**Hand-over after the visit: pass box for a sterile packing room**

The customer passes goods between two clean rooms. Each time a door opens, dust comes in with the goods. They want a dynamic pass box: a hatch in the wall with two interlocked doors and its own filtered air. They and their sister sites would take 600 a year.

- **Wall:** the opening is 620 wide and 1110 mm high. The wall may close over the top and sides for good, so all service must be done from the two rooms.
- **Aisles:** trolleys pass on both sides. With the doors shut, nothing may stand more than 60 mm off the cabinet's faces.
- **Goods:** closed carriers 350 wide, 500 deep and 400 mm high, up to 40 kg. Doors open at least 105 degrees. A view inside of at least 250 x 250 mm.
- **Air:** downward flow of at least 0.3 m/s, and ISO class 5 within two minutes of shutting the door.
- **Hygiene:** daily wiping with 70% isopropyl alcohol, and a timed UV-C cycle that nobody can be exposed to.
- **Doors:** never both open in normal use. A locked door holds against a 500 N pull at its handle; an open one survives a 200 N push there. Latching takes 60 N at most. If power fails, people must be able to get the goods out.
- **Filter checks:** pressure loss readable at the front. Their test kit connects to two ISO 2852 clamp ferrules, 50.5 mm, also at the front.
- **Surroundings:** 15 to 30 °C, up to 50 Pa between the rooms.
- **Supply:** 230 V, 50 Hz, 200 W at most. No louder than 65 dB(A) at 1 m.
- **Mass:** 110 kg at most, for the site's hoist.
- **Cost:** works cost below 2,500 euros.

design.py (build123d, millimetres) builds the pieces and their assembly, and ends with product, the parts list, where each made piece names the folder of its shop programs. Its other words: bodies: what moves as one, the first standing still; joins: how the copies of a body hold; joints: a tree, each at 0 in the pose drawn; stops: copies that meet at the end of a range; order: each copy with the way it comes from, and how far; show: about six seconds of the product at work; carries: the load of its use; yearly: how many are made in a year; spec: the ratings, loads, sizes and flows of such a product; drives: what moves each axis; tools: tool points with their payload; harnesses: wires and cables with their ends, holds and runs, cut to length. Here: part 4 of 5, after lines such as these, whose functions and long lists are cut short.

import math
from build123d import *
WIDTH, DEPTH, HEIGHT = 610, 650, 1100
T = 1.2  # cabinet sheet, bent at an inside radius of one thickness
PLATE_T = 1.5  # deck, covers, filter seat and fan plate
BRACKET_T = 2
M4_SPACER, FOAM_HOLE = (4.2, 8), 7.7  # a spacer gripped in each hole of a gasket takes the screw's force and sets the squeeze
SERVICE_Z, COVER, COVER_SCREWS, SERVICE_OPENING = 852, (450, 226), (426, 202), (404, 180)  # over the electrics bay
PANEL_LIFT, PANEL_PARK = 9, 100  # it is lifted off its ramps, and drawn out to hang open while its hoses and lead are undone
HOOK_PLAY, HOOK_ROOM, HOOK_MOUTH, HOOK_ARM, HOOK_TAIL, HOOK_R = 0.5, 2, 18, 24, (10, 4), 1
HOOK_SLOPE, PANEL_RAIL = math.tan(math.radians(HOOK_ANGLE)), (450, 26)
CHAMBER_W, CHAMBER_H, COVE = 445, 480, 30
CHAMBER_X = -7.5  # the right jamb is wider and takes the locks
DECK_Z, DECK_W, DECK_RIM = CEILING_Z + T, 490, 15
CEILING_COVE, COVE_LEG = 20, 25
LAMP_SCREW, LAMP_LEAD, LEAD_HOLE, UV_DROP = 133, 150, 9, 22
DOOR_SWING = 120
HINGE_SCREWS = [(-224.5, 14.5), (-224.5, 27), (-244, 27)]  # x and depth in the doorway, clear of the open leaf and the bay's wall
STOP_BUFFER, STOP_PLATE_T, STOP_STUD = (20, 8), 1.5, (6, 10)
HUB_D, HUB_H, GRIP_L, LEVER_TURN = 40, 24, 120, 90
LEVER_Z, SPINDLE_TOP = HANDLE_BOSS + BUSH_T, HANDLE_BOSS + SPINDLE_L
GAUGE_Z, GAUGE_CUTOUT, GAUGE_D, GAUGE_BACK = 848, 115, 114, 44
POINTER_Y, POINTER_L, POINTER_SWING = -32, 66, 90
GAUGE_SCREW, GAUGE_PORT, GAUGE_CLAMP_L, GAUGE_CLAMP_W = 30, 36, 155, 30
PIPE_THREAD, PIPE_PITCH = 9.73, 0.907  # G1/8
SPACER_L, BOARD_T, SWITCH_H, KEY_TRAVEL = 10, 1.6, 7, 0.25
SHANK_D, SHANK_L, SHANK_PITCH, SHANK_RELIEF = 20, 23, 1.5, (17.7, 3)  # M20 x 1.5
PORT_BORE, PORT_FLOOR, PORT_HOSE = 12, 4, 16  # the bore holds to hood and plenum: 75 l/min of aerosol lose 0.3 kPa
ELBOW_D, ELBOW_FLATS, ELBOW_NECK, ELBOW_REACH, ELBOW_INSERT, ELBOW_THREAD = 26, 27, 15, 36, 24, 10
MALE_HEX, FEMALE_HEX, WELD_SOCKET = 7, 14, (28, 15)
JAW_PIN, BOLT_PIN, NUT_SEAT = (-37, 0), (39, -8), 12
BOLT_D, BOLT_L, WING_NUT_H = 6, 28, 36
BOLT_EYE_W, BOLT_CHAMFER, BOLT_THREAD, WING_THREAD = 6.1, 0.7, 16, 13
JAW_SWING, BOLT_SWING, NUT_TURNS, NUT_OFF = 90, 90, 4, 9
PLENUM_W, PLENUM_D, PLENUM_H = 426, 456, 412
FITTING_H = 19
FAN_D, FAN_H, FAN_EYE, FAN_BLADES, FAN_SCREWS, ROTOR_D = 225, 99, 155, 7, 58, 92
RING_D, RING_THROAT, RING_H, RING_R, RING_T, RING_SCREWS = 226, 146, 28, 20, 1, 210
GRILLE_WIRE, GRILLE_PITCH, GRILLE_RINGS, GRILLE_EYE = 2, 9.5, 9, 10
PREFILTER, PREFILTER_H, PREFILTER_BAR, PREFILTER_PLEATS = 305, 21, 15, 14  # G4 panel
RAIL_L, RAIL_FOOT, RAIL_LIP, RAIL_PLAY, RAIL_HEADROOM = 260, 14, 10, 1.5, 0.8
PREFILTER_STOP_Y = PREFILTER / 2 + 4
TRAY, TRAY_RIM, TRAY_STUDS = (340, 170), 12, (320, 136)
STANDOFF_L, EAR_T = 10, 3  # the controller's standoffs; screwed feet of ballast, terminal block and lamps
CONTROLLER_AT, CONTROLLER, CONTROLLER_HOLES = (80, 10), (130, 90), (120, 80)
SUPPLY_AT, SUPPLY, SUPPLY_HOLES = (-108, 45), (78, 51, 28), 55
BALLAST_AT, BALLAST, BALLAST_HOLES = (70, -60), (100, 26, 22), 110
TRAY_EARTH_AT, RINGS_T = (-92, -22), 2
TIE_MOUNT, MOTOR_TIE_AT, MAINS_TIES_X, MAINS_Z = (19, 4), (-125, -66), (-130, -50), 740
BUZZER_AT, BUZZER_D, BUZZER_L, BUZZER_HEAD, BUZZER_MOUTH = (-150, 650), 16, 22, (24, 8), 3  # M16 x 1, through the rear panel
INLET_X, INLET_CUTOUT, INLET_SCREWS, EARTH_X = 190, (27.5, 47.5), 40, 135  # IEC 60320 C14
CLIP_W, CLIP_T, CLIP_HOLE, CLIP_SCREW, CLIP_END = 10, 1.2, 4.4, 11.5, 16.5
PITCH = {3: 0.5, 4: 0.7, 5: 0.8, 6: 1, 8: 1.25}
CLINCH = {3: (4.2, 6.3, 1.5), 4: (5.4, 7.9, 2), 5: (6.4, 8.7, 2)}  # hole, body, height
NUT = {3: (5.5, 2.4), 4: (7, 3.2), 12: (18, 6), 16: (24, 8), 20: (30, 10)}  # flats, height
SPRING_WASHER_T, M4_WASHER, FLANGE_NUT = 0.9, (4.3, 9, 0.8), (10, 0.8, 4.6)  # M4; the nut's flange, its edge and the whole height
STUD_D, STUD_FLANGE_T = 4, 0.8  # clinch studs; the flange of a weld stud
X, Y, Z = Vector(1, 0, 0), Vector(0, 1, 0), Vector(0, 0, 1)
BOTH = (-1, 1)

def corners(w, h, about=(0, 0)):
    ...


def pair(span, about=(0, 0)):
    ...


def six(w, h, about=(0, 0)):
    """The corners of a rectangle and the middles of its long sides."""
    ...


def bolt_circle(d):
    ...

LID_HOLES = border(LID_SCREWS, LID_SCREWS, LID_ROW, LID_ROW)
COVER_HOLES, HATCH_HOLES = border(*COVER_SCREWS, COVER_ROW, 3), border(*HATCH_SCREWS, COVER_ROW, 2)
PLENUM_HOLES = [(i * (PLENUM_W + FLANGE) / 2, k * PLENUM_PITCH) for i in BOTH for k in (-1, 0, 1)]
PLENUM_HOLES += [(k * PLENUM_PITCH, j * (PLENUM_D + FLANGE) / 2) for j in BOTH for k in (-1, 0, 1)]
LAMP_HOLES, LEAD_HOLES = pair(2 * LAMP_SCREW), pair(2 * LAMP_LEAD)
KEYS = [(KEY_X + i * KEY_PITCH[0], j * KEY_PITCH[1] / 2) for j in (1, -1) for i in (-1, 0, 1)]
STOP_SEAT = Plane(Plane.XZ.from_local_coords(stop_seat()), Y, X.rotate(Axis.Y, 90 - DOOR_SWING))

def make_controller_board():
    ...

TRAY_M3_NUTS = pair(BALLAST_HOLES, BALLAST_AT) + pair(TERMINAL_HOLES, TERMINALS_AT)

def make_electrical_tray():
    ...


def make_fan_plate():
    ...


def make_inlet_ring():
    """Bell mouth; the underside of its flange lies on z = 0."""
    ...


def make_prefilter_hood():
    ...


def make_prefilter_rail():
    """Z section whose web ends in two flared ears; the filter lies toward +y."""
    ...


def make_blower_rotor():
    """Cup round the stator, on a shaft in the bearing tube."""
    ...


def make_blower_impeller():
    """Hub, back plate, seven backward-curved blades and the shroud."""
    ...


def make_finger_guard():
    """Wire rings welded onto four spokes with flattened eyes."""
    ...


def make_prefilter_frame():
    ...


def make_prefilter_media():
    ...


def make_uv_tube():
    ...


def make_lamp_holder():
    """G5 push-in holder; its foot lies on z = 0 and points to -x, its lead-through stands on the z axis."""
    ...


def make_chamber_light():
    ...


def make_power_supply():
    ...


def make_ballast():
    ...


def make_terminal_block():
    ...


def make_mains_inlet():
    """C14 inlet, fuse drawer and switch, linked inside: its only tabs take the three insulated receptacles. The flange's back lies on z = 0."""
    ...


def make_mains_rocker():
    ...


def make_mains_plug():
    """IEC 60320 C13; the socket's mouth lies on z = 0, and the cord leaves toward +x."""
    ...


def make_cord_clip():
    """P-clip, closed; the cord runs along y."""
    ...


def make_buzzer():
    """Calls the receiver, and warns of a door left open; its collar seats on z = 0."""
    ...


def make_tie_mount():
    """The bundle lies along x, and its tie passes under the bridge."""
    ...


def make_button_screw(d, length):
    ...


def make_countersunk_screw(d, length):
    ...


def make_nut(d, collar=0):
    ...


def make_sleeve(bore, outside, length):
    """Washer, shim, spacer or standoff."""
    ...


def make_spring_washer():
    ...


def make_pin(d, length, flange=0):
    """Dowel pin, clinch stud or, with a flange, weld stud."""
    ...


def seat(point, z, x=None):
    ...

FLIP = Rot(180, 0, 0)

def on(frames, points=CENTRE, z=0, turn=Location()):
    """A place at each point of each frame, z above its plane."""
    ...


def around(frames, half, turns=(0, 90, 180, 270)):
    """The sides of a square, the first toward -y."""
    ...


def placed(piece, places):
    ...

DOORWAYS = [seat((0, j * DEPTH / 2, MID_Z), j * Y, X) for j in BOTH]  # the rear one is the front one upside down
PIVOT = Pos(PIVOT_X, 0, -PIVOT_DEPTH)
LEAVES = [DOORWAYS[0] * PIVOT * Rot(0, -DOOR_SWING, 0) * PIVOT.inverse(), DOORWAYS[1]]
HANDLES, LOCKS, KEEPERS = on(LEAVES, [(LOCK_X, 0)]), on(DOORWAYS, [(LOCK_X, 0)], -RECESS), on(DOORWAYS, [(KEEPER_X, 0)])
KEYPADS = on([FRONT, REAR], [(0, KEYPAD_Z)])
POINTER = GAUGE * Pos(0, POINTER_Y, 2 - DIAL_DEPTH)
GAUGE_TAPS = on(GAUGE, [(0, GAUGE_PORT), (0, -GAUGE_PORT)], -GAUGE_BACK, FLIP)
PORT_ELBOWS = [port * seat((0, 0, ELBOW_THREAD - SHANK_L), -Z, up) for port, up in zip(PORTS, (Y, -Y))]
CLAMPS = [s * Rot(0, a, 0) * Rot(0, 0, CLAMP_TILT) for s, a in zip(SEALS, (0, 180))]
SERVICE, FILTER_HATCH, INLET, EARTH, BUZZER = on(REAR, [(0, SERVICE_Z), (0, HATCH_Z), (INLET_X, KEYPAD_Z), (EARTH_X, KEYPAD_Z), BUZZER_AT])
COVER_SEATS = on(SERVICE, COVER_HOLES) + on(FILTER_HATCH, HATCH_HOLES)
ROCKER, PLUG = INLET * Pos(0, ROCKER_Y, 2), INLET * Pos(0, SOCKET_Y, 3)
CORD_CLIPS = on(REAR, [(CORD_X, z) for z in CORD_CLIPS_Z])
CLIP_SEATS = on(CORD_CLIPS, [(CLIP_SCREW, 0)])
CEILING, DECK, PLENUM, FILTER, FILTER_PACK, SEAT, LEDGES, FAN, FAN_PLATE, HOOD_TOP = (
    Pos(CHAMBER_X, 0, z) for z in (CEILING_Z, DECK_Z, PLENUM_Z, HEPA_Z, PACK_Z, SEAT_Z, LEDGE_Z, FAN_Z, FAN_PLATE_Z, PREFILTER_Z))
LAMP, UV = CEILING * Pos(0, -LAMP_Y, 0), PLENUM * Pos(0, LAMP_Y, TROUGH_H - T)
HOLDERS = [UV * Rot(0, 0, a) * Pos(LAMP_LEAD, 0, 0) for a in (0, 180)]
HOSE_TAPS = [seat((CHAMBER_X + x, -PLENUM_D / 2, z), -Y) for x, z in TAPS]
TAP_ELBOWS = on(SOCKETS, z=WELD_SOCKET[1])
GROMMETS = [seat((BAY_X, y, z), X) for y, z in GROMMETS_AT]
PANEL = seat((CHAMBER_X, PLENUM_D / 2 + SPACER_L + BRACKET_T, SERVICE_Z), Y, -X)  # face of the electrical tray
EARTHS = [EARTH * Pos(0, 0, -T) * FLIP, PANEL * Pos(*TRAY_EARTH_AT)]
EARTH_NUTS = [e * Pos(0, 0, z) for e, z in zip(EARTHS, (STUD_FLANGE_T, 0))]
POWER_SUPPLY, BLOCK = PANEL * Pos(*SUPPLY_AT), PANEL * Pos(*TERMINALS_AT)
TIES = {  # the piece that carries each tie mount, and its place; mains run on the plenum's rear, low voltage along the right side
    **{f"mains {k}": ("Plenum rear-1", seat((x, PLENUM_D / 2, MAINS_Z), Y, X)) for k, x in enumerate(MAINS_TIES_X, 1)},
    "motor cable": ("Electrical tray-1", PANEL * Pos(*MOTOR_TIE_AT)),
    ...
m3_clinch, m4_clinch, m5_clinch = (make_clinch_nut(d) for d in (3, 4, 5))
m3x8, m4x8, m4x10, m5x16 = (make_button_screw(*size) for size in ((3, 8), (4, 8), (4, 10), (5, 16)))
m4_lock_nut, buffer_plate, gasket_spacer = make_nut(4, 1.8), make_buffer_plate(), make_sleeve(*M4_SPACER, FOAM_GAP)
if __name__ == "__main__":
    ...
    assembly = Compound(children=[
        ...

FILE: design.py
        FAN * make_blower_rotor(),  # Blower rotor-1
        FAN * make_blower_impeller(),  # Blower impeller-1
        *placed(make_spring_washer(), on(FAN, bolt_circle(FAN_SCREWS), -BRACKET_T, FLIP)),  # Motor lock washer
        *placed(m4x10, on(FAN, bolt_circle(FAN_SCREWS), -BRACKET_T - SPRING_WASHER_T, FLIP)),  # Motor screw
        *placed(m4_clinch, on(PLENUM, PLENUM_HOLES, PLENUM_H - T, FLIP)),  # Fan plate nut
        FAN_PLATE * make_fan_plate(),  # Fan plate-1
        *placed(m4x10, on(FAN_PLATE, PLENUM_HOLES, PLATE_T)),  # Fan plate screw
        FAN_PLATE * Pos(0, 0, PLATE_T) * make_inlet_ring(),  # Inlet ring-1
        *placed(m4_clinch, on(FAN_PLATE, bolt_circle(RING_SCREWS), 0, FLIP)),  # Ring nut
        FAN_PLATE * Pos(0, 0, PLATE_T + RING_T) * make_finger_guard(),  # Finger guard-1
        *placed(m4x10, on(FAN_PLATE, bolt_circle(RING_SCREWS), PLATE_T + RING_T + GRILLE_WIRE)),  # Ring screw
        HOOD_TOP * make_prefilter_hood(),  # Prefilter hood-1
        *placed(make_prefilter_rail(), around(HOOD_TOP, PREFILTER / 2 + RAIL_PLAY, [0, 90, 270])),  # Prefilter rail
        HOOD_TOP * make_prefilter_frame(),  # Prefilter frame-1
        HOOD_TOP * Pos(0, 0, T) * make_prefilter_media(),  # Prefilter media-1
        HOOD_TOP * Pos(0, PREFILTER_STOP_Y, -T) * FLIP * m4_clinch,  # Prefilter stop nut-1
        HOOD_TOP * Pos(0, PREFILTER_STOP_Y, 0) * m4x8,  # Prefilter stop screw-1

        LAMP * make_chamber_light(),  # Chamber light-1
        UV * Pos(0, 0, -UV_DROP) * make_uv_tube(),  # UV tube-1
        *placed(make_lamp_holder(), HOLDERS),  # Lamp holder
        *placed(m3_clinch, on(LAMP, LAMP_HOLES, T + PLATE_T) + on(UV, LAMP_HOLES, T)),  # Lamp nut
        *placed(m3x8, on([LAMP, UV], LAMP_HOLES, -EAR_T, FLIP)),  # Lamp screw

        *placed(make_pin(STUD_D, 20), on(PANEL, corners(*TRAY_STUDS), -BRACKET_T - SPACER_L - T)),  # Tray stud
        *placed(make_sleeve(*M4_SPACER, SPACER_L), on(PANEL, corners(*TRAY_STUDS), -BRACKET_T - SPACER_L)),  # Tray spacer
        PANEL * make_electrical_tray(),  # Electrical tray-1
        *placed(m4_lock_nut, on(PANEL, corners(*TRAY_STUDS))),  # Tray nut
        *placed(make_sleeve(3, CLINCH[3][0], STANDOFF_L), on(PANEL, six(*CONTROLLER_HOLES, CONTROLLER_AT), -BRACKET_T)),  # Controller standoff
        PANEL * Pos(*CONTROLLER_AT, STANDOFF_L - BRACKET_T) * make_controller_board(),  # Controller board-1
        *placed(m3x8, on(PANEL, six(*CONTROLLER_HOLES, CONTROLLER_AT), STANDOFF_L - BRACKET_T + BOARD_T)),  # Controller screw
        POWER_SUPPLY * make_power_supply(),  # Power supply-1
        *placed(make_sleeve(3.2, 7, 0.5), on(PANEL, pair(SUPPLY_HOLES, SUPPLY_AT), -BRACKET_T, FLIP)),  # Supply washer
        *placed(make_button_screw(3, 4), on(PANEL, pair(SUPPLY_HOLES, SUPPLY_AT), -BRACKET_T - 0.5, FLIP)),  # Supply screw
        PANEL * Pos(*BALLAST_AT) * make_ballast(),  # UV ballast-1
        BLOCK * make_terminal_block(),  # Terminal block-1
        *placed(m3_clinch, on(PANEL, TRAY_M3_NUTS, -BRACKET_T, FLIP)),  # Component nut
        *placed(m3x8, on(PANEL, TRAY_M3_NUTS, EAR_T)),  # Component screw
        INLET * make_mains_inlet(),  # Mains inlet-1
        ROCKER * Rot(0, -9, 0) * make_mains_rocker(),  # Mains rocker-1
        *placed(m3_clinch, on(INLET, pair(INLET_SCREWS), -T, FLIP)),  # Inlet nut
        *placed(make_countersunk_screw(3, 8), on(INLET, pair(INLET_SCREWS), 3)),  # Inlet screw
        PLUG * make_mains_plug(),  # Mains plug-1
        *placed(make_cord_clip(), CORD_CLIPS),  # Cord clip
        *placed(m4_clinch, on(CLIP_SEATS, z=-T, turn=FLIP)),  # Clip nut
        *placed(make_sleeve(*M4_WASHER), on(CLIP_SEATS, z=2 * CLIP_T)),  # Clip washer
        *placed(m4x8, on(CLIP_SEATS, z=2 * CLIP_T + M4_WASHER[2])),  # Clip screw
        BUZZER * make_buzzer(),  # Buzzer-1
        BUZZER * Pos(0, 0, -T) * FLIP * make_nut(BUZZER_D),  # Buzzer nut-1
        EARTHS[0] * make_pin(4, 16, 5.5),  # Cabinet earth stud-1
        EARTHS[1] * Pos(0, 0, -BRACKET_T) * make_pin(STUD_D, 20),  # Tray earth stud-1
        *placed(make_nut(4), EARTH_NUTS),  # Earth nut
        *placed(m4_lock_nut, on(EARTH_NUTS, z=NUT[4][1] + RINGS_T)),  # Earth lock nut
        *placed(make_tie_mount(), [place for _, place in TIES.values()]),  # Tie mount
    ])


# ================================================================ product
def names(piece, count, first=1):
    return [f"{piece}-{first + k}" for k in range(count)]


def share(piece, each, n):
    """The copies of a piece that belong to the n-th door, port or keypad."""
    return names(piece, each, each * (n - 1) + 1)


def joined(copies, hosts, how):
    """Joins the copies to the hosts in even shares."""
    return [[c, hosts[k * len(hosts) // len(copies)], how] for k, c in enumerate(copies)]


def point(frame, *local):
    return [round(v, 3) for v in (frame * Pos(*local or (0, 0, 0))).position]


def way(frame, local):
    return [round(v, 6) for v in (frame * Pos(local)).position - frame.position]


def made(material, finish, *pieces):
    return {p: {"folder": p.lower().replace(" ", "_"), "material": material, "finish": finish} for p in pieces}


def standard(size, *pieces, material="stainless steel 304"):
    return {p: {"bought": size, "material": material, "finish": "stainless steel"} for p in pieces}


def unit(name, material, finish, grams, *threads):
    return {"bought": name, "material": material, "finish": finish, "grams": grams, **({"threads": list(threads)} if threads else {})}


def thread(male, d, pitch, z0, z1, at=(0, 0)):
    return {"male": male, "d": d, "pitch": pitch, "from": [*at, z0], "to": [*at, z1]}


def setting_screw(d, length, grams):
    """It bears on a spring or on rubber, and its patch keeps it where it is set."""
    return unit(f"button head screw M{d} x {length}, ISO 7380, stainless, with nylon locking patch", SS, "stainless steel", grams, thread(True, d, PITCH[d], 0, -length))


def put(copies, source=None, travel=30, **words):
    step = {"put": [copies] if isinstance(copies, str) else copies, **words}
    return {**step, "from": list(source), "travel": travel} if source else step


def lead(copies, *moves):
    """A step whose way, from its place outward, is several straight moves."""
    return put(copies, path=[list(v) for v in moves])


def group(name, *steps):
    return {"group": name, "steps": list(steps)}


SS, HARD_SS, BRUSHED, POLISHED = "stainless steel 304", "stainless steel 420, hardened", "brushed stainless steel", "polished stainless steel"
BLOWER = "backward-curved motorised impeller 225, EC external-rotor motor 230 V 135 W, 2650 rpm, isolated PWM speed input, with thermal cut-out"
LOCK = "mortise electromagnetic lock 12 V 2.4 W, 800 N, with bond sensor contact and JST XH socket"
HEPA_UNIT = "H14 gel seal HEPA filter 410 x 410 x 93 for 350 m3/h, scan-tested to EN 1822"
PREFILTER_UNIT = "G4 pleated panel filter 305 x 305 x 21, aluminium frame"
CLAMP_UNIT = "single-pin sanitary clamp ISO 2852, 50.5, with M6 swing bolt and wing nut"
GAUGE_UNIT = "diaphragm differential pressure gauge 0 to 500 Pa, flush, cut-out 115"
BUFFER_UNIT = "soft rubber buffer mount 10 x 15 M4, 40 Shore A, two studs 10 mm"
STOP_UNIT = "polyurethane stop buffer 20 x 8, 80 Shore A, 1200 N, stainless stud M6 x 10"
TACT = "tactile switch 6 x 6 x 7, surface mount, 2.6 N"
INLET_UNIT = "IEC appliance inlet with switch and fuse, C14, 10 A, screwed, linked inside"
GASKET_SPACER = unit("round spacer M4 x 2, bore 4.2, outside 8, stainless", SS, "stainless steel", 0.58)
# it runs free until it clamps; the buffer's plate then holds the stud by its own friction, and the rubber takes no twist
BUFFER_NUT = unit("serrated flange nut M4, class 8, zinc plated", "steel, class 8", "zinc steel", 1.46, thread(False, 4, PITCH[4], 0, FLANGE_NUT[2]))

PIECES = {
    **made(SS, BRUSHED, "Base", "Left side", "Right side", "Front sill", "Rear sill", "Panel frame", "Front panel", "Rear panel", "Top frame", "Door frame", "Lid",
           "Service cover", "Filter cover", "Door pan", "Door rim", "Door skin", "Hinge plate", "Opposite hinge plate"),
    **made(SS, "stainless steel", "Floor bearer", "Deck", "Hinge backing", "Hinge shim", "Lock seat", "Lid stiffener", "Panel stiffener", "Hinge block",
           "Panel rail", "Left hanger", "Right hanger",
           "Latch block", "Pivot pin", "Gauge clamp", "Plenum front", "Plenum rear", "Plenum side", "Left bay wall", "Right bay wall", "Filter seat", "Knife edge",
           "Filter guide", "Filter end guide", "Filter post", "Filter clamp", "Fan ledge", "Fan bridge", "Fan plate", "Prefilter hood", "Prefilter rail", "Lifting pad"),
    **made(SS, POLISHED, "Liner", "Ceiling end", "Rear ceiling end", "Lamp trough", "Diffuser", "Handle base", "Lever", "Keeper", "Door stop", "Gauge surround", "Key"),
    **made("stainless steel 316L", POLISHED, "Ferrule"),
    **made(SS, "#77777a paint", "Fascia"),
    **made("aluminium 6063-T6", "black anodised aluminium", "Window rail", "Window stile"),
    **made("aluminium 5052-H32", "aluminium", "Inlet ring", "Electrical tray"),
    **made("aluminium 5052-H32", "anodised aluminium", "Floor plate"),
    **made("foam", "black foam", "Lid gasket", "Cover gasket", "Filter cover gasket", "Panel gasket", "Plenum gasket", "Key gasket", "Glazing tape"),
    **made("silicone", "#b4b6b8 silicone", "Pane sealant", "Lock sealant"),
    **made("acetal (POM)", "light grey plastic", "Keeper pad"),
    **made("FR4", "green plastic", "Keypad board", "Controller board"),

    # clinch hardware is harder than the sheet that takes it
    **standard("CLINCH M3", "Lamp nut", "Component nut", "Inlet nut", material=HARD_SS),
    **standard("CLINCH M4", "Lid nut", "Cover nut", "Diffuser nut", "Fan plate nut", "Ring nut", "Prefilter stop nut", "Panel nut", "Clip nut", material=HARD_SS),
    **standard("CLINCH M5", "Keeper nut", "Tap nut", material=HARD_SS),
    **standard("STUD M4x20", "Tray stud", "Tray earth stud", material=HARD_SS),
    **standard("STANDOFF M3x10", "Controller standoff"),
    **standard("ISO7380 M3x4", "Supply screw"),
    **standard("ISO7380 M3x8", "Lamp screw", "Controller screw", "Component screw"),
    **standard("ISO7380 M4x8", "Diffuser screw", "Prefilter stop screw", "Clip screw"),
    **standard("ISO7380 M4x10", "Lid screw", "Cover screw", "Fan plate screw", "Ring screw", "Motor screw"),
    **standard("ISO7380 M4x35", "Panel screw"),
    **standard("ISO7380 M5x16", "Handle screw"),
    **standard("ISO7380 M6x12", "Filter screw"),
    **standard("ISO7380 M8x12", "Blanking screw", "Lever screw"),
    **standard("ISO7045 M4x8", "Magnet screw"),
    **standard("ISO7045 M5x10", "Keeper screw"),
    **standard("ISO10642 M3x8", "Inlet screw"),
    **standard("ISO10642 M5x16", "Hinge screw"),  # set with thread lock
    **standard("ISO4032 M3", "Keypad nut"),
    **standard("ISO4032 M4", "Earth nut"),
    **standard("ISO10511 M4", "Tray nut", "Earth lock nut"),
    **standard("ISO4035 M12x1.5", "Gland nut"),
    **standard("ISO4035 M16x1", "Buzzer nut"),
    **standard("ISO4035 M20x1.5", "Ferrule nut"),
    **standard("ISO7089 M3", "Supply washer"),
    **standard("ISO7089 M4", "Clip washer"),
    **standard("ISO2338 4x14", "Armature pin"),
    "Blanking washer": {"bought": "NYLON M8"},
    "Motor gland": {"bought": "GLAND M12"},

    "Window pane": unit("toughened glass pane 355 x 365 x 5, edges ground", "glass", "clear", 1620),
    "Display window": unit("chemically toughened glass window 61 x 41 x 2, edges ground", "glass", "clear", 12.5),
    "Door gasket": unit("hollow silicone edge seal 15 x 13, wall 1, 50 Shore A, extruded and spliced into a loop", "silicone", "#dcdce2 silicone", 160),
    "Hinge bush": unit("flanged composite bush 8 x 10 x 5.5, flange 15", "mild steel strip with sintered bronze and PTFE lining", "tin-plated steel", 1.9),
    "Stop buffer": unit(STOP_UNIT, "rubber PU", "grey rubber", 2.4),
    "Stop buffer stud": unit(STOP_UNIT, SS, "stainless steel", 5.7, thread(True, STOP_STUD[0], PITCH[STOP_STUD[0]], 0, -STOP_STUD[1])),
    "Panel pin": unit("projection weld pin 6 x 12, head 12 x 2, stainless", SS, "stainless steel", 4.5),
    "Panel rest": unit("round spacer 20 long, bore 8, outside 12, stainless", SS, "stainless steel", 9.9),
    "Panel washer": unit("sealing washer 4.3 x 14 x 2, stainless with a bonded face", SS, "stainless steel", 1.5),
    "Ledge nut": BUFFER_NUT,
    "Bridge nut": BUFFER_NUT,
    "Thrust shim": unit("shim ring 8 x 14 x 0.5, stainless, DIN 988", SS, "stainless steel", 0.4),
    "Lever stop pin": unit("hardened dowel pin 5 m6 x 12, martensitic stainless C1, ISO 8734", HARD_SS, "stainless steel", 1.8),
    "Lever bush": unit("flanged plain bush 16 x 18 x 17, flange 24, plastic", "filled pa6 with solid lubricant", "dark grey plastic", 1.6),
    "Wave washer": {**unit("wave spring washer for bearing 608, 21.6 x 17.8 x 0.3, 30 N", "stainless spring steel 301", "stainless steel", 0.28), "flexible": True},
    "Lever washer": unit("large washer ISO7093 M8, 24 x 2, stainless", SS, "stainless steel", 6.3),
    "Lock magnet": unit(LOCK, "zinc", "black plastic", 210),
    "Lock ear": unit(LOCK, SS, BRUSHED, 9),
    "Lock core": unit(LOCK, "electrical steel", "zinc steel", 155),
    "Armature": unit("armature plate 76 x 29 x 8 for an 800 N electromagnetic lock", "mild steel S235", "nickel", 130),
    "Armature pad": unit("rubber washer 5.3 x 10 x 5", "rubber EPDM", "black rubber", 0.35),
    "Armature screw": setting_screw(5, 16, 3),
    "Gauge screw": setting_screw(4, 8, 1.2),
    "Reed switch": unit("recessed reed door switch, snap-in 12, face 22, 30 V 0.1 A, with JST PH socket", "ABS", "black plastic", 6),
    "Door magnet": unit("recessed actuating magnet, snap-in 12, face 22", "ABS", "grey plastic", 9),
    "Gauge case": unit(GAUGE_UNIT, "aluminium A380", "#c4c4c6 paint", 460, *(thread(False, 4, 0.7, -GAUGE_BACK, 9 - GAUGE_BACK, p) for p in pair(2 * GAUGE_SCREW)),
                       *(thread(False, PIPE_THREAD, PIPE_PITCH, -GAUGE_BACK, 9 - GAUGE_BACK, (0, j * GAUGE_PORT)) for j in BOTH)),
    "Gauge dial": unit(GAUGE_UNIT, "aluminium", "white paint", 15),
    "Gauge pointer": unit(GAUGE_UNIT, "aluminium", "black paint", 0.4),
    "Gauge lens": unit(GAUGE_UNIT, "acrylic", "clear", 27),
    "Motor lock washer": unit("spring lock washer M4, DIN 127 B, 4.1 x 7.6 x 0.9, stainless", SS, "stainless steel", 0.19),
    "Lid spacer": GASKET_SPACER,
    "Cover spacer": GASKET_SPACER,
    "Plenum spacer": GASKET_SPACER,
    "Gauge fitting": unit("push-in pneumatic fitting G1/8, 6 mm tube, straight, 10 bar", "brass", "nickel", 14, thread(True, PIPE_THREAD, PIPE_PITCH, 0, -6)),
    "Port fitting": unit("push-in elbow M20 x 1.5 female, 16 mm tube, swivelling, 10 bar", "brass", "nickel", 185, thread(False, SHANK_D, SHANK_PITCH, 0, ELBOW_THREAD)),
    "Tap elbow": unit("push-in elbow M20 x 1.5 male, 16 mm tube, swivelling, 10 bar", "brass", "nickel", 185, thread(True, SHANK_D, SHANK_PITCH, 0, -ELBOW_THREAD)),
    "Tap socket": unit("weld-on threaded socket M20 x 1.5, 28 x 15, stainless", SS, "stainless steel", 38, thread(False, SHANK_D, SHANK_PITCH, WELD_SOCKET[1], 0)),
    "Bay grommet": unit("membrane grommet for a 20 hole in 1.5 sheet, seals on 4 to 10", "rubber EPDM", "black rubber", 2.5),
    "Tap fitting": unit("push-in pneumatic fitting M5, 6 mm tube, straight, 10 bar", "brass", "nickel", 11, thread(True, 5, 0.8, 0, -4)),
    "Port cap": unit("sanitary blank cap ISO 2852, 50.5, 316L", "stainless steel 316L", POLISHED, 70),
    "Lower clamp half": unit(CLAMP_UNIT, SS, POLISHED, 90),
    "Upper clamp half": unit(CLAMP_UNIT, SS, POLISHED, 75),
    "Clamp rivet": unit(CLAMP_UNIT, SS, "stainless steel", 2.2),
    "Swing bolt": unit(CLAMP_UNIT, SS, POLISHED, 10, thread(True, BOLT_D, PITCH[BOLT_D], BOLT_L, BOLT_L - BOLT_THREAD)),
    "Wing nut": unit(CLAMP_UNIT, SS, POLISHED, 25, thread(False, BOLT_D, PITCH[BOLT_D], 0, WING_THREAD)),
    "Port seal": unit("sanitary clamp gasket ISO 2852, 50.5 x 22.7, silicone", "silicone", "white silicone", 4),
    "Fascia stud": unit("weld stud M3 x 16, ISO 13918 PT, stainless", SS, "stainless steel", 0.8, thread(True, 3, 0.5, 2, 16)),
    "Cabinet earth stud": unit("weld stud M4 x 16, ISO 13918 PT, stainless", SS, "stainless steel", 1.5, thread(True, 4, 0.7, 0.8, 16)),
    "Keypad spacer": unit("aluminium round spacer M3 x 10, plain, outside 6", "aluminium", "aluminium", 0.55),
    "Tray spacer": unit("round spacer M4 x 10, bore 4.2, outside 8, aluminium", "aluminium", "aluminium", 1),
    "Display": unit("graphic LCD 128 x 64 with backlight, 58 x 38 x 8, 3.3 V 0.2 W", "glass", "#6f736c plastic", 20),
    "Tact switch": unit(TACT, "pa6", "black plastic", 0.25),
    "Tact button": unit(TACT, "pom", "grey plastic", 0.06),
    "HEPA frame": unit(HEPA_UNIT, "aluminium 6063-T6", "anodised aluminium", 890),
    "HEPA guard": unit(HEPA_UNIT, "aluminium 5052-H32", "aluminium", 140),
    "HEPA filter media": unit(HEPA_UNIT, "glass fibre filter paper", "white paper", 900),
    "HEPA potting": unit(HEPA_UNIT, "cast polyurethane", "white plastic", 450),
    "HEPA gel seal": unit(HEPA_UNIT, "silicone gel", "blue plastic", 250),
    "Prefilter frame": unit(PREFILTER_UNIT, "aluminium 6063-T6", "anodised aluminium", 185),
    "Prefilter media": unit(PREFILTER_UNIT, "polyester felt", "white felt", 60),
    "Blower motor": unit(BLOWER, "aluminium A380", "aluminium", 1100, *(thread(False, 4, 0.7, 0, 8, p) for p in bolt_circle(FAN_SCREWS))),
    "Blower rotor": unit(BLOWER, "electrical steel", "black paint", 650),
    "Blower impeller": unit(BLOWER, "PA6-GF30", "black plastic", 270),
    "Finger guard": unit("wire finger guard for a 225 blower's inlet ring, four eyes on 210, stainless", SS, "stainless steel", 80),
    "Buffer foot": unit(BUFFER_UNIT, "zinc steel", "zinc steel", 1.5, thread(True, 4, 0.7, 0, -10)),
    "Buffer rubber": unit(BUFFER_UNIT, "rubber CR, 40 shore a", "black rubber", 1.3),
    "Buffer head": unit(BUFFER_UNIT, "zinc steel", "zinc steel", 1.5, thread(True, 4, 0.7, 0, -10)),
    "Chamber light": unit("sealed LED light bar 312 x 24 x 6, 12 V 4 W, aluminium with a UV-proof silicone lens, push-in terminals", "aluminium", "white paint", 90),
    "UV tube": unit("germicidal UV-C lamp T5, G5 caps, 16 x 288, 8 W", "quartz glass", "frosted glass", 25),
    "Lamp holder": unit("G5 push-in lamp holder with spring clips, 250 V 2 A", "PBT", "white plastic", 7),
    "Power supply": unit("enclosed power supply 12 V 25 W, 2.1 A, 78 x 51 x 28", "aluminium", "aluminium", 170, *(thread(False, 3, 0.5, 0, 2, p) for p in pair(SUPPLY_HOLES))),
    "UV ballast": unit("electronic ballast 230 V for one T5 tube, 1 W loss", "PC V0", "white plastic", 55),
    "Terminal block": unit("barrier terminal block, 3 poles, 600 V 15 A", "PA6 V0", "black plastic", 22),
    "Buzzer": unit("panel piezo buzzer M16 x 1, 12 V 20 mA, 80 dB, sealed diaphragm, 2.8 tabs", "ABS", "black plastic", 9, thread(True, BUZZER_D, 1, 0, -BUZZER_L)),
    "Tie mount": unit("self-adhesive cable tie mount 19 x 19, nylon", "pa6", "natural white nylon", 0.6),
    "Mains inlet": unit(INLET_UNIT, "pa6", "black plastic", 28),
    "Mains rocker": unit(INLET_UNIT, "pc", "red plastic", 1.5),
    "Mains plug": unit("locking C13 connector, angled to the side, 250 V 10 A, moulded on its cord", "PVC", "black plastic", 22),
    "Cord clip": {**unit("nylon P-clip 7 mm, 10 wide, M4, black", "pa6", "black plastic", 0.7), "flexible": True},
}

DOORS, TEST_PORTS = {1: "front", 2: "rear"}, {1: "aerosol", 2: "sample"}
FRAMES, SIDES, PANS, SKINS = names("Door frame", 2), ["Left side-1", "Right side-1"], names("Door pan", 2), names("Door skin", 2)
PLENUM_ENDS, PLENUM_SIDES = ["Plenum front-1", "Plenum rear-1"], names("Plenum side", 2)
CEILING_ENDS, BAY_WALLS = ["Ceiling end-1", "Rear ceiling end-1"], ["Left bay wall-1", "Right bay wall-1"]
PANEL_HANGERS = ["Left hanger-1", "Right hanger-1"]
HINGES = [f"{piece}-{n}" for n in DOORS for piece in ("Hinge plate", "Opposite hinge plate")]
TIE_MOUNTS = dict(zip(TIES, names("Tie mount", len(TIES))))
LEAF = {"Door pan": 1, "Door rim": 2, "Door skin": 1, "Hinge block": 2, "Latch block": 1, "Window rail": 2, "Window stile": 2, "Glazing tape": 2, "Window pane": 2,
        "Pane sealant": 2, "Pivot pin": 2, "Handle base": 1, "Handle screw": 2, "Lever stop pin": 1, "Lever washer": 1, "Wave washer": 1,
        "Lever screw": 1, "Armature pad": 1, "Armature": 1, "Armature pin": 2, "Armature screw": 1, "Door magnet": 1}

# the armatures rock on their pads, the blower floats on its buffers, and a key only rests on its switch's button
BODIES = {
    "cabinet": ["Base-1"],
    **{f"{side} door": [c for piece, each in LEAF.items() for c in share(piece, each, n)] for n, side in DOORS.items()},
    **{f"{side} lever": [f"Lever-{n}", f"Lever bush-{n}"] for n, side in DOORS.items()},
    **{f"{port} {body}": [f"{piece}-{n}"] for n, port in TEST_PORTS.items() for body, piece in (("clamp", "Upper clamp half"), ("bolt", "Swing bolt"), ("nut", "Wing nut"))},
    **{f"key {n}": [f"Key-{n}", f"Tact button-{n}"] for n in range(1, 13)},
    "impeller": ["Blower rotor-1", "Blower impeller-1"],
    "pointer": ["Gauge pointer-1"],
    "rocker": ["Mains rocker-1"],
}

JOINS = [
    # TIG seams, airtight round chamber, plenum and electrics bay; bearers, stiffeners, hangers, guides and rails are spot or tack welded,
    # hinge backings plug welded, studs welded by capacitor discharge
    *joined(names("Floor bearer", 3) + FRAMES + SIDES, ["Base-1"], "weld"),
    *joined(FRAMES + names("Floor bearer", 3) + CEILING_ENDS + ["Deck-1"], ["Liner-1"], "weld"),
    *joined(FRAMES + PLENUM_SIDES + PLENUM_ENDS + BAY_WALLS + ["Lamp trough-1", "Rear ceiling end-1"], ["Deck-1"], "weld"),
    *joined(["Front sill-1", "Panel frame-1", "Lock seat-1", "Rear sill-1", "Rear panel-1", "Lock seat-2"], FRAMES, "weld"),
    *[[piece, side, "weld"] for side in SIDES for piece in FRAMES + ["Front sill-1", "Rear sill-1", "Panel frame-1", "Rear panel-1", "Top frame-1"]],
    *joined(["Panel frame-1", "Rear panel-1"] + names("Lifting pad", 4), ["Top frame-1"], "weld"),
    *joined(names("Hinge backing", 4), ["Front sill-1", "Panel frame-1", "Rear panel-1", "Rear sill-1"], "weld"),
    *joined(BAY_WALLS, ["Plenum rear-1"], "weld"),
    *joined(names("Panel stiffener", 2) + PANEL_HANGERS, ["Front panel-1"], "weld"),
    *[[hanger, rib, "weld"] for hanger in PANEL_HANGERS for rib in names("Panel stiffener", 2)],
    *joined(names("Panel rail", 2) + names("Panel rest", 3), ["Panel frame-1"], "weld"),
    *joined(names("Panel pin", 6), names("Panel rail", 2), "weld"),
    *joined(names("Door stop", 4), ["Left side-1"], "weld"),
    ["Lid stiffener-1", "Lid-1", "weld"],
    ["Cabinet earth stud-1", "Rear panel-1", "weld"],
    *joined(names("Fascia stud", 12), names("Fascia", 2), "weld"),
    *[j for piece, each in (("Hinge block", 4), ("Latch block", 2), ("Door rim", 4), ("Door skin", 2)) for j in joined(names(piece, each), PANS, "weld")],
    *joined(names("Door rim", 4), SKINS, "weld"),
    *[[side, end, "weld"] for side in PLENUM_SIDES for end in PLENUM_ENDS],
    *joined(PLENUM_SIDES + PLENUM_ENDS + names("Knife edge", 2) + names("Filter post", 4), ["Filter seat-1"], "weld"),
    ["Knife edge-1", "Knife edge-2", "weld"],
    *[[ledge, side, "weld"] for side in PLENUM_SIDES for ledge in names("Fan ledge", 2)],
    *joined(names("Filter end guide", 2), PLENUM_ENDS, "weld"),
    *joined(names("Tap socket", 2), ["Prefilter hood-1", "Plenum front-1"], "weld"),
    *joined(names("Filter guide", 2), PLENUM_SIDES, "weld"),
    *joined(names("Prefilter rail", 3) + ["Fan plate-1"], ["Prefilter hood-1"], "weld"),

    # self-clinching: the sheet flows into an undercut of each shank
    *joined(names("Diffuser nut", 4) + names("Lamp nut", 2), ["Deck-1"], "press"),
    *joined(names("Lamp nut", 2, 3), ["Lamp trough-1"], "press"),
    *joined(names("Panel nut", 3), ["Panel stiffener-1"], "press"),
    *joined(names("Clip nut", 3), ["Left side-1"], "press"),
    *joined(names("Lid nut", len(LID_HOLES)), ["Top frame-1"], "press"),
    *joined(names("Cover nut", len(COVER_SEATS)) + names("Inlet nut", 2), ["Rear panel-1"], "press"),
    *joined(names("Keeper nut", 4), ["Right side-1"], "press"),
    *joined(names("Fan plate nut", 12), PLENUM_SIDES[::-1] + PLENUM_ENDS, "press"),
    *joined(names("Tap nut", 2), ["Plenum front-1"], "press"),
    ["Prefilter stop nut-1", "Prefilter hood-1", "press"],
    *joined(names("Tray stud", 4), ["Plenum rear-1"], "press"),
    *joined(names("Ring nut", 4), ["Fan plate-1"], "press"),
    *joined(names("Controller standoff", 6) + names("Component nut", 4) + ["Tray earth stud-1"], ["Electrical tray-1"], "press"),

    # pins and bushes in reamed holes
    *joined(names("Hinge bush", 4), HINGES, "press"),
    *joined(names("Lever bush", 2), names("Lever", 2), "press"),
    *joined(names("Pivot pin", 4), names("Hinge block", 4), "press"),
    *joined(names("Keeper pad", 2), names("Keeper", 2), "press"),
    *joined(names("Lever stop pin", 2), names("Handle base", 2), "press"),
    *joined(names("Armature pin", 4), names("Latch block", 2), "press"),

    # gaskets, glazing tape and tie mounts are self-adhesive; window bars, instruments, lamp holders, reed switches, the locks with their ears
    # and screws, and the rear edges of the electrics bay are bedded in sealant
    ["Lid gasket-1", "Lid-1", "glue"],
    ["Cover gasket-1", "Service cover-1", "glue"],
    ["Filter cover gasket-1", "Filter cover-1", "glue"],
    ["Panel gasket-1", "Panel frame-1", "glue"],
    ["Plenum gasket-1", "Fan plate-1", "glue"],
    *joined(BAY_WALLS + ["Plenum rear-1"], ["Rear panel-1"], "glue"),
    *joined(names("Lamp holder", 2), ["Lamp trough-1"], "glue"),
    *[j for bar in ("Window rail", "Window stile") for sheets in (PANS, SKINS) for j in joined(names(bar, 4), sheets, "glue")],
    *[[tape, bar, "glue"] for n in DOORS for tape in share("Glazing tape", 2, n) for bar in share("Window rail", 2, n) + share("Window stile", 2, n)],
    *joined(names("Window pane", 4), names("Glazing tape", 4), "glue"),
    *[j for hosts in (names("Window pane", 4), [sheet for leaf in zip(PANS, SKINS) for sheet in leaf]) for j in joined(names("Pane sealant", 4), hosts, "glue")],
    *[j for host in ("Lock magnet", "Lock seat", "Door frame") for j in joined(names("Lock sealant", 2), names(host, 2), "glue")],
    *joined(names("Lock ear", 4), names("Lock seat", 2), "glue"),
    *joined(names("Reed switch", 2), FRAMES, "glue"),
    *[[TIE_MOUNTS[key], host, "glue"] for key, (host, _) in TIES.items()],
    *joined(names("Display window", 2), names("Fascia", 2), "glue"),
    *joined(names("Key gasket", 2), names("Fascia", 2), "glue"),
    *joined(names("Fascia", 2), ["Front panel-1", "Rear panel-1"], "glue"),
    *joined(names("Ferrule", 2) + ["Gauge surround-1"], ["Front panel-1"], "glue"),
    ["Gauge case-1", "Gauge surround-1", "glue"],

    *joined(names("Tact switch", 12), names("Keypad board", 2), "solder"),
    *joined(names("Display", 2), names("Keypad board", 2), "solder"),
    *joined(names("Door gasket", 2), FRAMES, "snap"),  # pushed over the lip, which its channel grips
    *joined(names("Reed switch", 2), FRAMES, "snap"),
    *joined(names("Door magnet", 2), SKINS, "snap"),
    *joined(names("Lamp holder", 2), ["UV tube-1"], "snap"),
    ["Mains plug-1", "Mains inlet-1", "press"],  # its contacts grip the pins, and its lock the earth pin
    ["Prefilter frame-1", "Prefilter hood-1", "rests"],  # between its rails, drawn down by the blower
    ["Floor plate-1", "Liner-1", "rests"],  # between the lips of both doorways
]


def hinge(name, on_body, frame, at, axis, span, **words):
    return {"name": name, "type": "hinge", "on": on_body, "moves": name, "at": point(frame, *at), "axis": way(frame, axis), **({"range": span} if span else {}), **words}


def port_joints(n, port):  # once open, the whole clamp comes away with cap and seal
    clamp, loosened = CLAMPS[n - 1], {f"{port} nut": 360 * NUT_TURNS}
    return [
        hinge(f"{port} bolt", "cabinet", clamp, (*BOLT_PIN, 0), -Z, [0, BOLT_SWING], after=loosened, holds_by=[f"Wing nut-{n}", f"Upper clamp half-{n}"]),
        hinge(f"{port} nut", f"{port} bolt", clamp, (BOLT_PIN[0], NUT_SEAT, 0), Y, [0, 360 * NUT_OFF], type="screw", pitch=1, comes_out=True),
        hinge(f"{port} clamp", "cabinet", clamp, (*JAW_PIN, 0), Z, [0, JAW_SWING], after={**loosened, f"{port} bolt": BOLT_SWING}, holds_by="hand"),
    ]


# Interlock: both magnets are on at rest. A door is released only while the other's reed switch and bond sensor are both closed;
# the bond sensor closes only once the lever has squeezed the gasket and the armature is held on the poles.
JOINTS = [
    hinge("front door", "cabinet", DOORWAYS[0] * PIVOT, (), -Y, [-DOOR_SWING, 0], holds_by="hand"),
    hinge("rear door", "cabinet", DOORWAYS[1] * PIVOT, (), -Y, [0, DOOR_SWING], holds_by="hand", after={"rear lever": LEVER_TURN}),
    hinge("front lever", "front door", HANDLES[0], (0, 0, LEVER_Z), -Z, [-LEVER_TURN, 0], holds_by=["Wave washer-1", "Lever-1"]),
    hinge("rear lever", "rear door", HANDLES[1], (0, 0, LEVER_Z), Z, [0, LEVER_TURN], holds_by=["Wave washer-2", "Lever-2"]),
    hinge("impeller", "cabinet", FAN, (0, 0, FAN_H / 2), -Z, None),
    hinge("pointer", "cabinet", POINTER, (0, 0, -8), -Z, [0, POINTER_SWING], holds_by="load"),
    hinge("rocker", "cabinet", ROCKER, (), Y, [0, 18], holds_by=["Mains rocker-1", "Mains inlet-1"]),
    *[j for n, port in TEST_PORTS.items() for j in port_joints(n, port)],
    *[hinge(f"key {n}", "cabinet", key, (), -Z, [0, KEY_TRAVEL], type="slide") for n, key in enumerate(on(KEYPADS, KEYS), 1)],
]

STOPS = [
    {"joint": "front door", "at": 0, "between": ["Door pan-1", "Stop buffer-1"]},
    {"joint": "front door", "at": -DOOR_SWING, "between": ["Armature-1", "Lock core-1"]},
    {"joint": "rear door", "at": DOOR_SWING, "between": ["Door pan-2", "Stop buffer-4"]},
    {"joint": "rear door", "at": 0, "between": ["Armature-2", "Lock core-2"]},
    *[{"joint": f"{side} lever", "at": at, "between": [f"Lever-{n}", f"Lever stop pin-{n}"]} for n, side in DOORS.items() for at in (0, BOTH[n - 1] * LEVER_TURN)],
    *[{"joint": f"{port} bolt", "at": BOLT_SWING, "between": [f"Swing bolt-{n}", f"Lower clamp half-{n}"]} for n, port in TEST_PORTS.items()],
    *[{"joint": f"{port} clamp", "at": JAW_SWING, "between": [f"Upper clamp half-{n}", f"Lower clamp half-{n}"]} for n, port in TEST_PORTS.items()],
]


def mounts_on(host):
    return [TIE_MOUNTS[key] for key in TIES if TIES[key][0] == host]


def deck_steps():
    """Deck, plenum and lamp trough are welded up on the bench."""
    return [
        group("plenum right", put("Plenum side-1"), put(names("Fan plate nut", 3, 4), -Z), put("Filter guide-1", -X)),
        group("plenum left", put("Plenum side-2"), put(names("Fan plate nut", 3), -Z), put("Filter guide-2", X)),
        group("plenum front", put("Plenum front-1"), put(names("Fan plate nut", 3, 7), -Z), put(names("Tap nut", 2) + ["Filter end guide-1"], Y), put("Tap socket-2", -Y)),
        group("plenum rear", put("Plenum rear-1"), put(names("Fan plate nut", 3, 10), -Z), put(names("Tray stud", 4) + ["Filter end guide-2"], -Y)),
        group("plenum", put("Filter seat-1"), put("Knife edge-1", -Z), put("Knife edge-2", -Z), put(names("Filter post", 4), -Z),
              put("@plenum right", X, 60), put("@plenum left", -X, 60), put("@plenum front", -Y, 60), put("@plenum rear", Y, 60), put(names("Fan ledge", 2), Z, 200)),
        group("trough", put("Lamp trough-1"), put(names("Lamp nut", 2, 3), Z)),
        group("deck", put("Deck-1"), put(names("Diffuser nut", 4) + names("Lamp nut", 2), Z), put("@trough", Z), put("@plenum", Z, 60)),
    ]


def body_steps():
    """The tapped hinge backings go in loose on set-up screws; once the shell is welded, a jig on the door frame sets them for their plug welds."""
    return [
        put("Base-1"), put(names("Floor bearer", 3), Z), put("Liner-1", Z), put(CEILING_ENDS, Z, 60), *deck_steps(), put("@deck", Z),
        *[group(f"{side} frame", put(f"Door frame-{n}"), put(f"Lock seat-{n}", -BOTH[n - 1] * Y)) for n, side in DOORS.items()],
        put("@front frame", -Y, 60), put("@rear frame", Y, 60), lead("Right bay wall-1", 26 * X, 500 * Z),
        group("rear panel", put("Rear panel-1"), put(names("Cover nut", len(COVER_SEATS)) + names("Inlet nut", 2), -Y, 50), put("Hinge backing-3", -Y, 50),
              put("Cabinet earth stud-1", -Y, 50)),
        put("@rear panel", Y, 60), lead("Left bay wall-1", -30 * X, 50 * Z, -60 * Y, -100 * X),
        group("right side", put("Right side-1"), put(names("Keeper nut", 2), Y, 10), put(names("Keeper nut", 2, 3), -Y, 10)),
        group("left side", put("Left side-1"), put(names("Clip nut", 3), -Y, 10), put(names("Door stop", 2), -Y), put(names("Door stop", 2, 3), Y)),
        put("@left side", Z, HEIGHT), put("@right side", Z, HEIGHT),
        group("front sill", put("Front sill-1"), put("Hinge backing-1", Y, 50)), put("@front sill", -Y, 60),
        group("rear sill", put("Rear sill-1"), put("Hinge backing-4", -Y, 50)), put("@rear sill", Y, 60),
        *[group(f"panel rail {n}", put(f"Panel rail-{n}"), put(share("Panel pin", 3, n), -BOTH[n - 1] * X, 15)) for n in (1, 2)],
        group("panel frame", put("Panel frame-1"), put(names("Panel rest", 3), Z), put("@panel rail 1", Y, 50), put("@panel rail 2", Y, 50), put("Hinge backing-2", Y, 50)),
        put("@panel frame", -Y, 60),
        group("top frame", put("Top frame-1"), put(names("Lifting pad", 4), -Z), put(names("Lid nut", len(LID_HOLES)), -Z)), put("@top frame", Z),
    ]


def into_bay(copy, place, off):
    """Through the service opening, down the bay and onto its wall."""
    return lead(copy, off, (SERVICE_Z - place.position.Z) * Z, 150 * Y)


def holder_steps():
    """Everything that holds a wire lies within a hand's reach of an opening."""
    in_bay = [key for key, (host, _) in TIES.items() if host in ("Plenum rear-1", "Right bay wall-1", "Rear panel-1")]
    return [
        *[into_bay(TIE_MOUNTS[key], TIES[key][1], 20 * Vector(way(TIES[key][1], Z))) for key in in_bay],
        *[into_bay(grommet, place, -40 * X) for grommet, place in zip(names("Bay grommet", 2), GROMMETS)],
        lead([TIE_MOUNTS[key] for key in TIES if key.startswith("cross")], -100 * X, 150 * Z),
        lead([TIE_MOUNTS[key] for key in TIES if key.startswith("riser")], -100 * X, -150 * Y),
        put(mounts_on("Plenum front-1") + names("Tap fitting", 2) + ["Tap elbow-2"], -Y, 120),
        lead(mounts_on("Plenum side-1"), -30 * X, 350 * Z), lead(mounts_on("Plenum side-2"), 30 * X, 350 * Z),
        *[lead(gland, 20 * Y, 30 * i * X, 120 * Y) for gland, i in zip(names("Motor gland", 2), BOTH)], lead(names("Gland nut", 2), -30 * Y, 350 * Z),
    ]

def keypad_steps(n, side):
    out = BOTH[n - 1] * Y
    return [
        group(f"{side} board", put(f"Keypad board-{n}"), put(share("Tact switch", 6, n) + share("Tact button", 6, n), out), put(f"Display-{n}", out)),
        group(f"{side} keypad", put(f"Fascia-{n}"), put(share("Fascia stud", 6, n), -out), put([f"Display window-{n}", f"Key gasket-{n}"], -out),
              put(share("Key", 6, n) + share("Keypad spacer", 6, n), -out), put(f"@{side} board", -out), put(share("Keypad nut", 6, n), -out)),
    ]


def lock_steps(n):
    """Lock and reed switch are plugged to their leads in the doorway, and go in wet with sealant; it is cut to take them out."""
    out = BOTH[n - 1] * Y
    return [put([f"Lock magnet-{n}", f"Lock core-{n}", *share("Lock ear", 2, n)], out, 80), put(share("Magnet screw", 2, n) + [f"Reed switch-{n}"], out, 70),
            put(f"Lock sealant-{n}", in_place="poured")]


def front_panel_steps():
    """The panel is hung open on its arms and plugged, then lifted, pushed in, and lowered down its ramps, which have a film of PFPE grease."""
    draw = PANEL_LIFT * HOOK_SLOPE
    return [
        *keypad_steps(1, "front"), *[step for n, port in TEST_PORTS.items() for step in port_steps(n, port)],
        group("lower stiffener", put("Panel stiffener-1"), put(names("Panel nut", 3), Z)),
        group("front panel", put("Front panel-1"), put("@lower stiffener", Y), put("Panel stiffener-2", Y), put(PANEL_HANGERS, Y, 40), put("@front keypad", -Y, 50),
              put("Gauge surround-1", -Y), put(["Gauge case-1", "Gauge dial-1", "Gauge pointer-1", "Gauge lens-1"], -Y, 60),
              put("Gauge clamp-1", Y, 50), put(names("Gauge screw", 2) + names("Gauge fitting", 2), Y),
              put("@aerosol port", -Y), put("@sample port", -Y), put(names("Ferrule nut", 2), Y, 60), put(names("Port fitting", 2), Y, 60)),
        put("Panel gasket-1", -Y), lead("@front panel", PANEL_LIFT * Z - draw * Y, (draw - PANEL_PARK) * Y, HOOK_TAIL[1] * Z, -60 * Y),
        put(names("Panel washer", 3), -Z, 10), put(names("Panel screw", 3), -Z, 40),
    ]


def blower_steps():
    """Blower and fan plate pass the front opening; the motor's screws are reached from the chamber."""
    return [
        put(names("Buffer foot", 4) + names("Buffer rubber", 4) + names("Buffer head", 4), Z, 300), put(names("Ledge nut", 4), -Z, 300),
        group("bridge", put("Fan bridge-1"), put(mounts_on("Fan bridge-1"), -Z)), lead("@bridge", 160 * Z, -450 * Y), put(names("Bridge nut", 4), Z, 300),
        lead(["Blower motor-1", "Blower rotor-1", "Blower impeller-1"], 130 * Z, -450 * Y),
        put(names("Motor lock washer", 4), -Z, 320), put(names("Motor screw", 4), -Z, 320),
    ]


def fan_plate_steps():
    return [
        group("hood", put("Prefilter hood-1"), put("Prefilter stop nut-1", -Z, 50), put("Tap socket-1", -Y), put(names("Prefilter rail", 3), Z)),
        group("fan plate", put("Fan plate-1"), put(names("Ring nut", 4), -Z), put("@hood", Z), put("Inlet ring-1", Z, 100),
              put("Finger guard-1", Z, 80), put(names("Ring screw", 4), Z, 80), put("Plenum gasket-1", -Z, 40), put(names("Plenum spacer", 12), -Z),
              put("Tap elbow-1", -Y, 80)),
        lead("@fan plate", 35 * Z, -600 * Y), put(names("Fan plate screw", 12), Z),
    ]


def electric_steps():
    return [
        *keypad_steps(2, "rear"), put("@rear keypad", Y, 50),
        put(["Mains inlet-1", "Mains rocker-1"], Y, 50), put(names("Inlet screw", 2), Y), into_bay("Earth nut-1", EARTH, -20 * Y),
        put("Buzzer-1", Y, 40), into_bay("Buzzer nut-1", BUZZER, -35 * Y),
        group("tray", put("Electrical tray-1"),
              put(names("Controller standoff", 6) + names("Component nut", 4) + ["Tray earth stud-1"], -Y),
              put(["Power supply-1", "UV ballast-1", "Terminal block-1", "Controller board-1", "Earth nut-2", *mounts_on("Electrical tray-1")], Y),
              put(names("Supply washer", 2), -Y), put(names("Supply screw", 2), -Y),
              put(names("Controller screw", 6) + names("Component screw", 4), Y, 40)),
        put(names("Tray spacer", 4), Y, 120), put("@tray", Y, 120), put(names("Tray nut", 4), Y, 120),
        into_bay("Earth lock nut-1", EARTH, -20 * Y), put("Earth lock nut-2", Y, 120),
    ]


def filter_steps():
    left_edge = [CHAMBER_X - CHAMBER_W / 2 + 1, 0, DECK_Z - COVE_LEG]
    return [
        lead(["HEPA frame-1", "HEPA filter media-1", "HEPA potting-1", "HEPA gel seal-1", *names("HEPA guard", 2)], -250 * Z, -DEPTH * Y),
        put(names("Filter clamp", 4), path=[[0, 0, -100], [0, -DEPTH, 0]]),
        put(names("Filter screw", 4), -Z, 60),
        put("Diffuser-1", turn={"at": left_edge, "axis": [0, 1, 0], "angle": 25}, path=[[15, 0, 0], [0, 0, -100], [0, -DEPTH, 0]]),
        put(names("Diffuser screw", 4), -Z),
        put("UV tube-1", path=[[0, 0, -60], [0, 150, 0]]),
        put(["Prefilter frame-1", "Prefilter media-1"], Y, 520), put("Prefilter stop screw-1", Z, 120),
    ]


def door_steps(n, side):
    out, face, across, along = BOTH[n - 1] * Y, *(Vector(way(LEAVES[n - 1], v)) for v in (Z, X, Y))
    ends = list(zip((2 * n - 1, 2 * n), (-along, along)))
    bars = share("Window rail", 2, n), share("Window stile", 2, n)
    hung = BODIES[f"{side} door"] + BODIES[f"{side} lever"] + [HINGES[k - 1] for k, _ in ends] + share("Hinge bush", 2, n) + [f"Thrust shim-{n}"]
    opened = {"aside": {c: list(120 * out) for c in hung}} if side == "rear" else {}
    return [
        *[group(f"hinge {k}", put(HINGES[k - 1]), put(f"Hinge bush-{k}", -end)) for k, end in ends],
        group(f"{side} lever", put(f"Lever-{n}"), put(f"Lever bush-{n}", -face)),
        group(f"{side} door", put(f"Door pan-{n}"),
              *[lead(f"Hinge block-{k}", 30 * (across - end), -40 * face) for k, end in ends],
              lead(f"Latch block-{n}", -20 * across, -40 * face), put(share("Door rim", 2, n), -face),
              *[put(two, -face, 40) for two in bars], put(f"Door skin-{n}", -face),
              *[put(f"{piece}-{k}", towards) for piece in ("Glazing tape", "Window pane") for k, towards in ((2 * n - 1, face), (2 * n, -face))],
              put(share("Pane sealant", 2, n), in_place="poured"), *[put(f"Pivot pin-{k}", end) for k, end in ends],
              put(share("Armature pin", 2, n) + [f"Armature pad-{n}", f"Door magnet-{n}"], -face), put(f"Armature-{n}", -face), put(f"Armature screw-{n}", -face),
              put(f"Handle base-{n}", face), put(share("Handle screw", 2, n) + [f"Lever stop pin-{n}"], face),
              put(f"@{side} lever", face, 60), *[put(f"{piece}-{n}", face, 60) for piece in ("Wave washer", "Lever washer", "Lever screw")],
              put(f"Thrust shim-{n}", -Z), *[put(f"@hinge {k}", end) for k, end in ends]),
        put(share("Stop buffer", 2, n) + share("Stop buffer stud", 2, n), way(DOORWAYS[n - 1], STOP_SEAT.z_dir)),
        put(f"Door gasket-{n}", out, 60), put(f"@{side} door", out, 80), put(share("Hinge shim", 2, n), out, 50),
        *[put(screw, path=[list(v) for v in (-17 * end, (HINGE_SCREWS[0][0] - x) * X + out, 50 * out)], **opened)
          for k, end in ends for screw, (x, _) in zip(share("Hinge screw", 3, k), HINGE_SCREWS)],
        group(f"{side} keeper", put(f"Keeper-{n}"), lead(f"Keeper pad-{n}", -7 * out, -30 * X)),
        put(f"@{side} keeper", out if n == 1 else X, 50), put(share("Keeper screw", 2, n), out, 50),
    ]


def port_steps(n, port):
    up = Vector(way(CLAMPS[n - 1], Y))
    swung = [f"Upper clamp half-{n}", f"Swing bolt-{n}", f"Wing nut-{n}"]
    return [
        group(f"{port} flanges", put(f"Ferrule-{n}"), put(f"Port seal-{n}", -Y), put(f"Port cap-{n}", -Y)),
        group(f"{port} port", put([f"Lower clamp half-{n}", *swung, *share("Clamp rivet", 2, n)]),
              put(f"@{port} flanges", path=[list(30 * up), list(50 * Y)], aside={copy: list(80 * up) for copy in swung})),
    ]


ORDER = [
    *body_steps(),
    *holder_steps(),
    put(["Chamber light-1"] + names("Lamp holder", 2), -Z, 60), put(names("Lamp screw", 4), -Z, 60),
    *blower_steps(), *electric_steps(), *lock_steps(1), *lock_steps(2), *fan_plate_steps(), *filter_steps(),
    *[step for n, side in DOORS.items() for step in door_steps(n, side)],
    lead("Floor plate-1", 20 * Z, -DEPTH * Y),
    *front_panel_steps(),
    group("service cover", put("Service cover-1"), put("Cover gasket-1", -Y), put(names("Cover spacer", len(COVER_HOLES)), -Y)),
    group("filter cover", put("Filter cover-1"), put("Filter cover gasket-1", -Y), put(names("Cover spacer", len(HATCH_HOLES), len(COVER_HOLES) + 1), -Y)),
    put("@service cover", Y), put("@filter cover", Y), put(names("Cover screw", len(COVER_SEATS)), Y),
    group("lid", put("Lid-1"), put("Lid stiffener-1", -Z), put("Lid gasket-1", -Z), put(names("Lid spacer", len(LID_HOLES)), -Z)),
    put("@lid", Z), put(names("Lid screw", len(LID_HOLES)), Z),
    put(names("Blanking washer", 4), Z), put(names("Blanking screw", 4), Z),
    put(["Mains plug-1", *names("Cord clip", 3)], Y), put(names("Clip washer", 3), Y), put(names("Clip screw", 3), Y),
]


def hose(name, d, bore, first, second, length, *via):
    """Between two push-in fittings, each given as its copy and its mouth; it is long enough to be plugged with the front panel held off."""
    ends = {key: {"on": copy, "by": "fitting", "at": point(mouth), "out": way(mouth, Z)} for key, (copy, mouth) in zip("ab", (first, second))}
    return {"name": name, "after": "Fan plate screw-1", "ends": ends, "runs": [["a", length, *map(list, via), "b"]],
            "cables": [{"kind": f"PU hose {d}x{bore}", "d": d, "from": "a", "to": "b"}]}


def mouths(piece, seats, mouth):
    return [(copy, place * mouth) for copy, place in zip(names(piece, len(seats)), seats)]


GAUGE_ENDS, TAP_ENDS = (mouths(piece, seats, Pos(0, 0, FITTING_H)) for piece, seats in (("Gauge fitting", GAUGE_TAPS), ("Tap fitting", HOSE_TAPS)))
PORT_ENDS, ELBOW_ENDS = (mouths(piece, seats, seat((ELBOW_REACH, 0, hexagon + ELBOW_NECK), X))
                         for piece, seats, hexagon in (("Port fitting", PORT_ELBOWS, FEMALE_HEX), ("Tap elbow", TAP_ELBOWS, MALE_HEX)))
HOSES = [
    hose("High pressure hose", 6, 4, GAUGE_ENDS[0], TAP_ENDS[0], 240, (-25, -240, 870), (-95, -276, 800)),
    hose("Low pressure hose", 6, 4, GAUGE_ENDS[1], TAP_ENDS[1], 290, (16, -240, 785), (88, -278, 650)),
    hose("Sample hose", PORT_HOSE, PORT_BORE, PORT_ENDS[1], ELBOW_ENDS[1], 330, (-190, -275, 690), (-110, -268, 660)),
    hose("Aerosol hose", PORT_HOSE, PORT_BORE, PORT_ENDS[0], ELBOW_ENDS[0], 440, (190, -278, 985), (100, -245, 1020)),
]


def terminal(copy, by, frame, at, out, row, **words):
    return {"on": copy, "by": by, "at": point(frame, *at), "out": way(frame, out), "row": way(frame, row), **words}


def ties(d, *keys):
    """Holds for a bundle d across."""
    return {key: {"tie": TIE_MOUNTS[key], "at": point(TIES[key][1], 0, 0, TIE_MOUNT[1] + d / 2), "along": way(TIES[key][1], X)} for key in keys}


def breakout(frame, at, along):
    return {"at": point(frame, *at), "along": way(frame, along)}


def forks(copy, frame, at, out, pitch, count):
    """Fork terminals under a row of screws, about its middle."""
    pins = {str(k + 1): point(frame, *(Vector(at) + pitch * (k - (count - 1) / 2))) for k in range(count)}
    return terminal(copy, "fork", frame, at, out, Z, pins=pins)
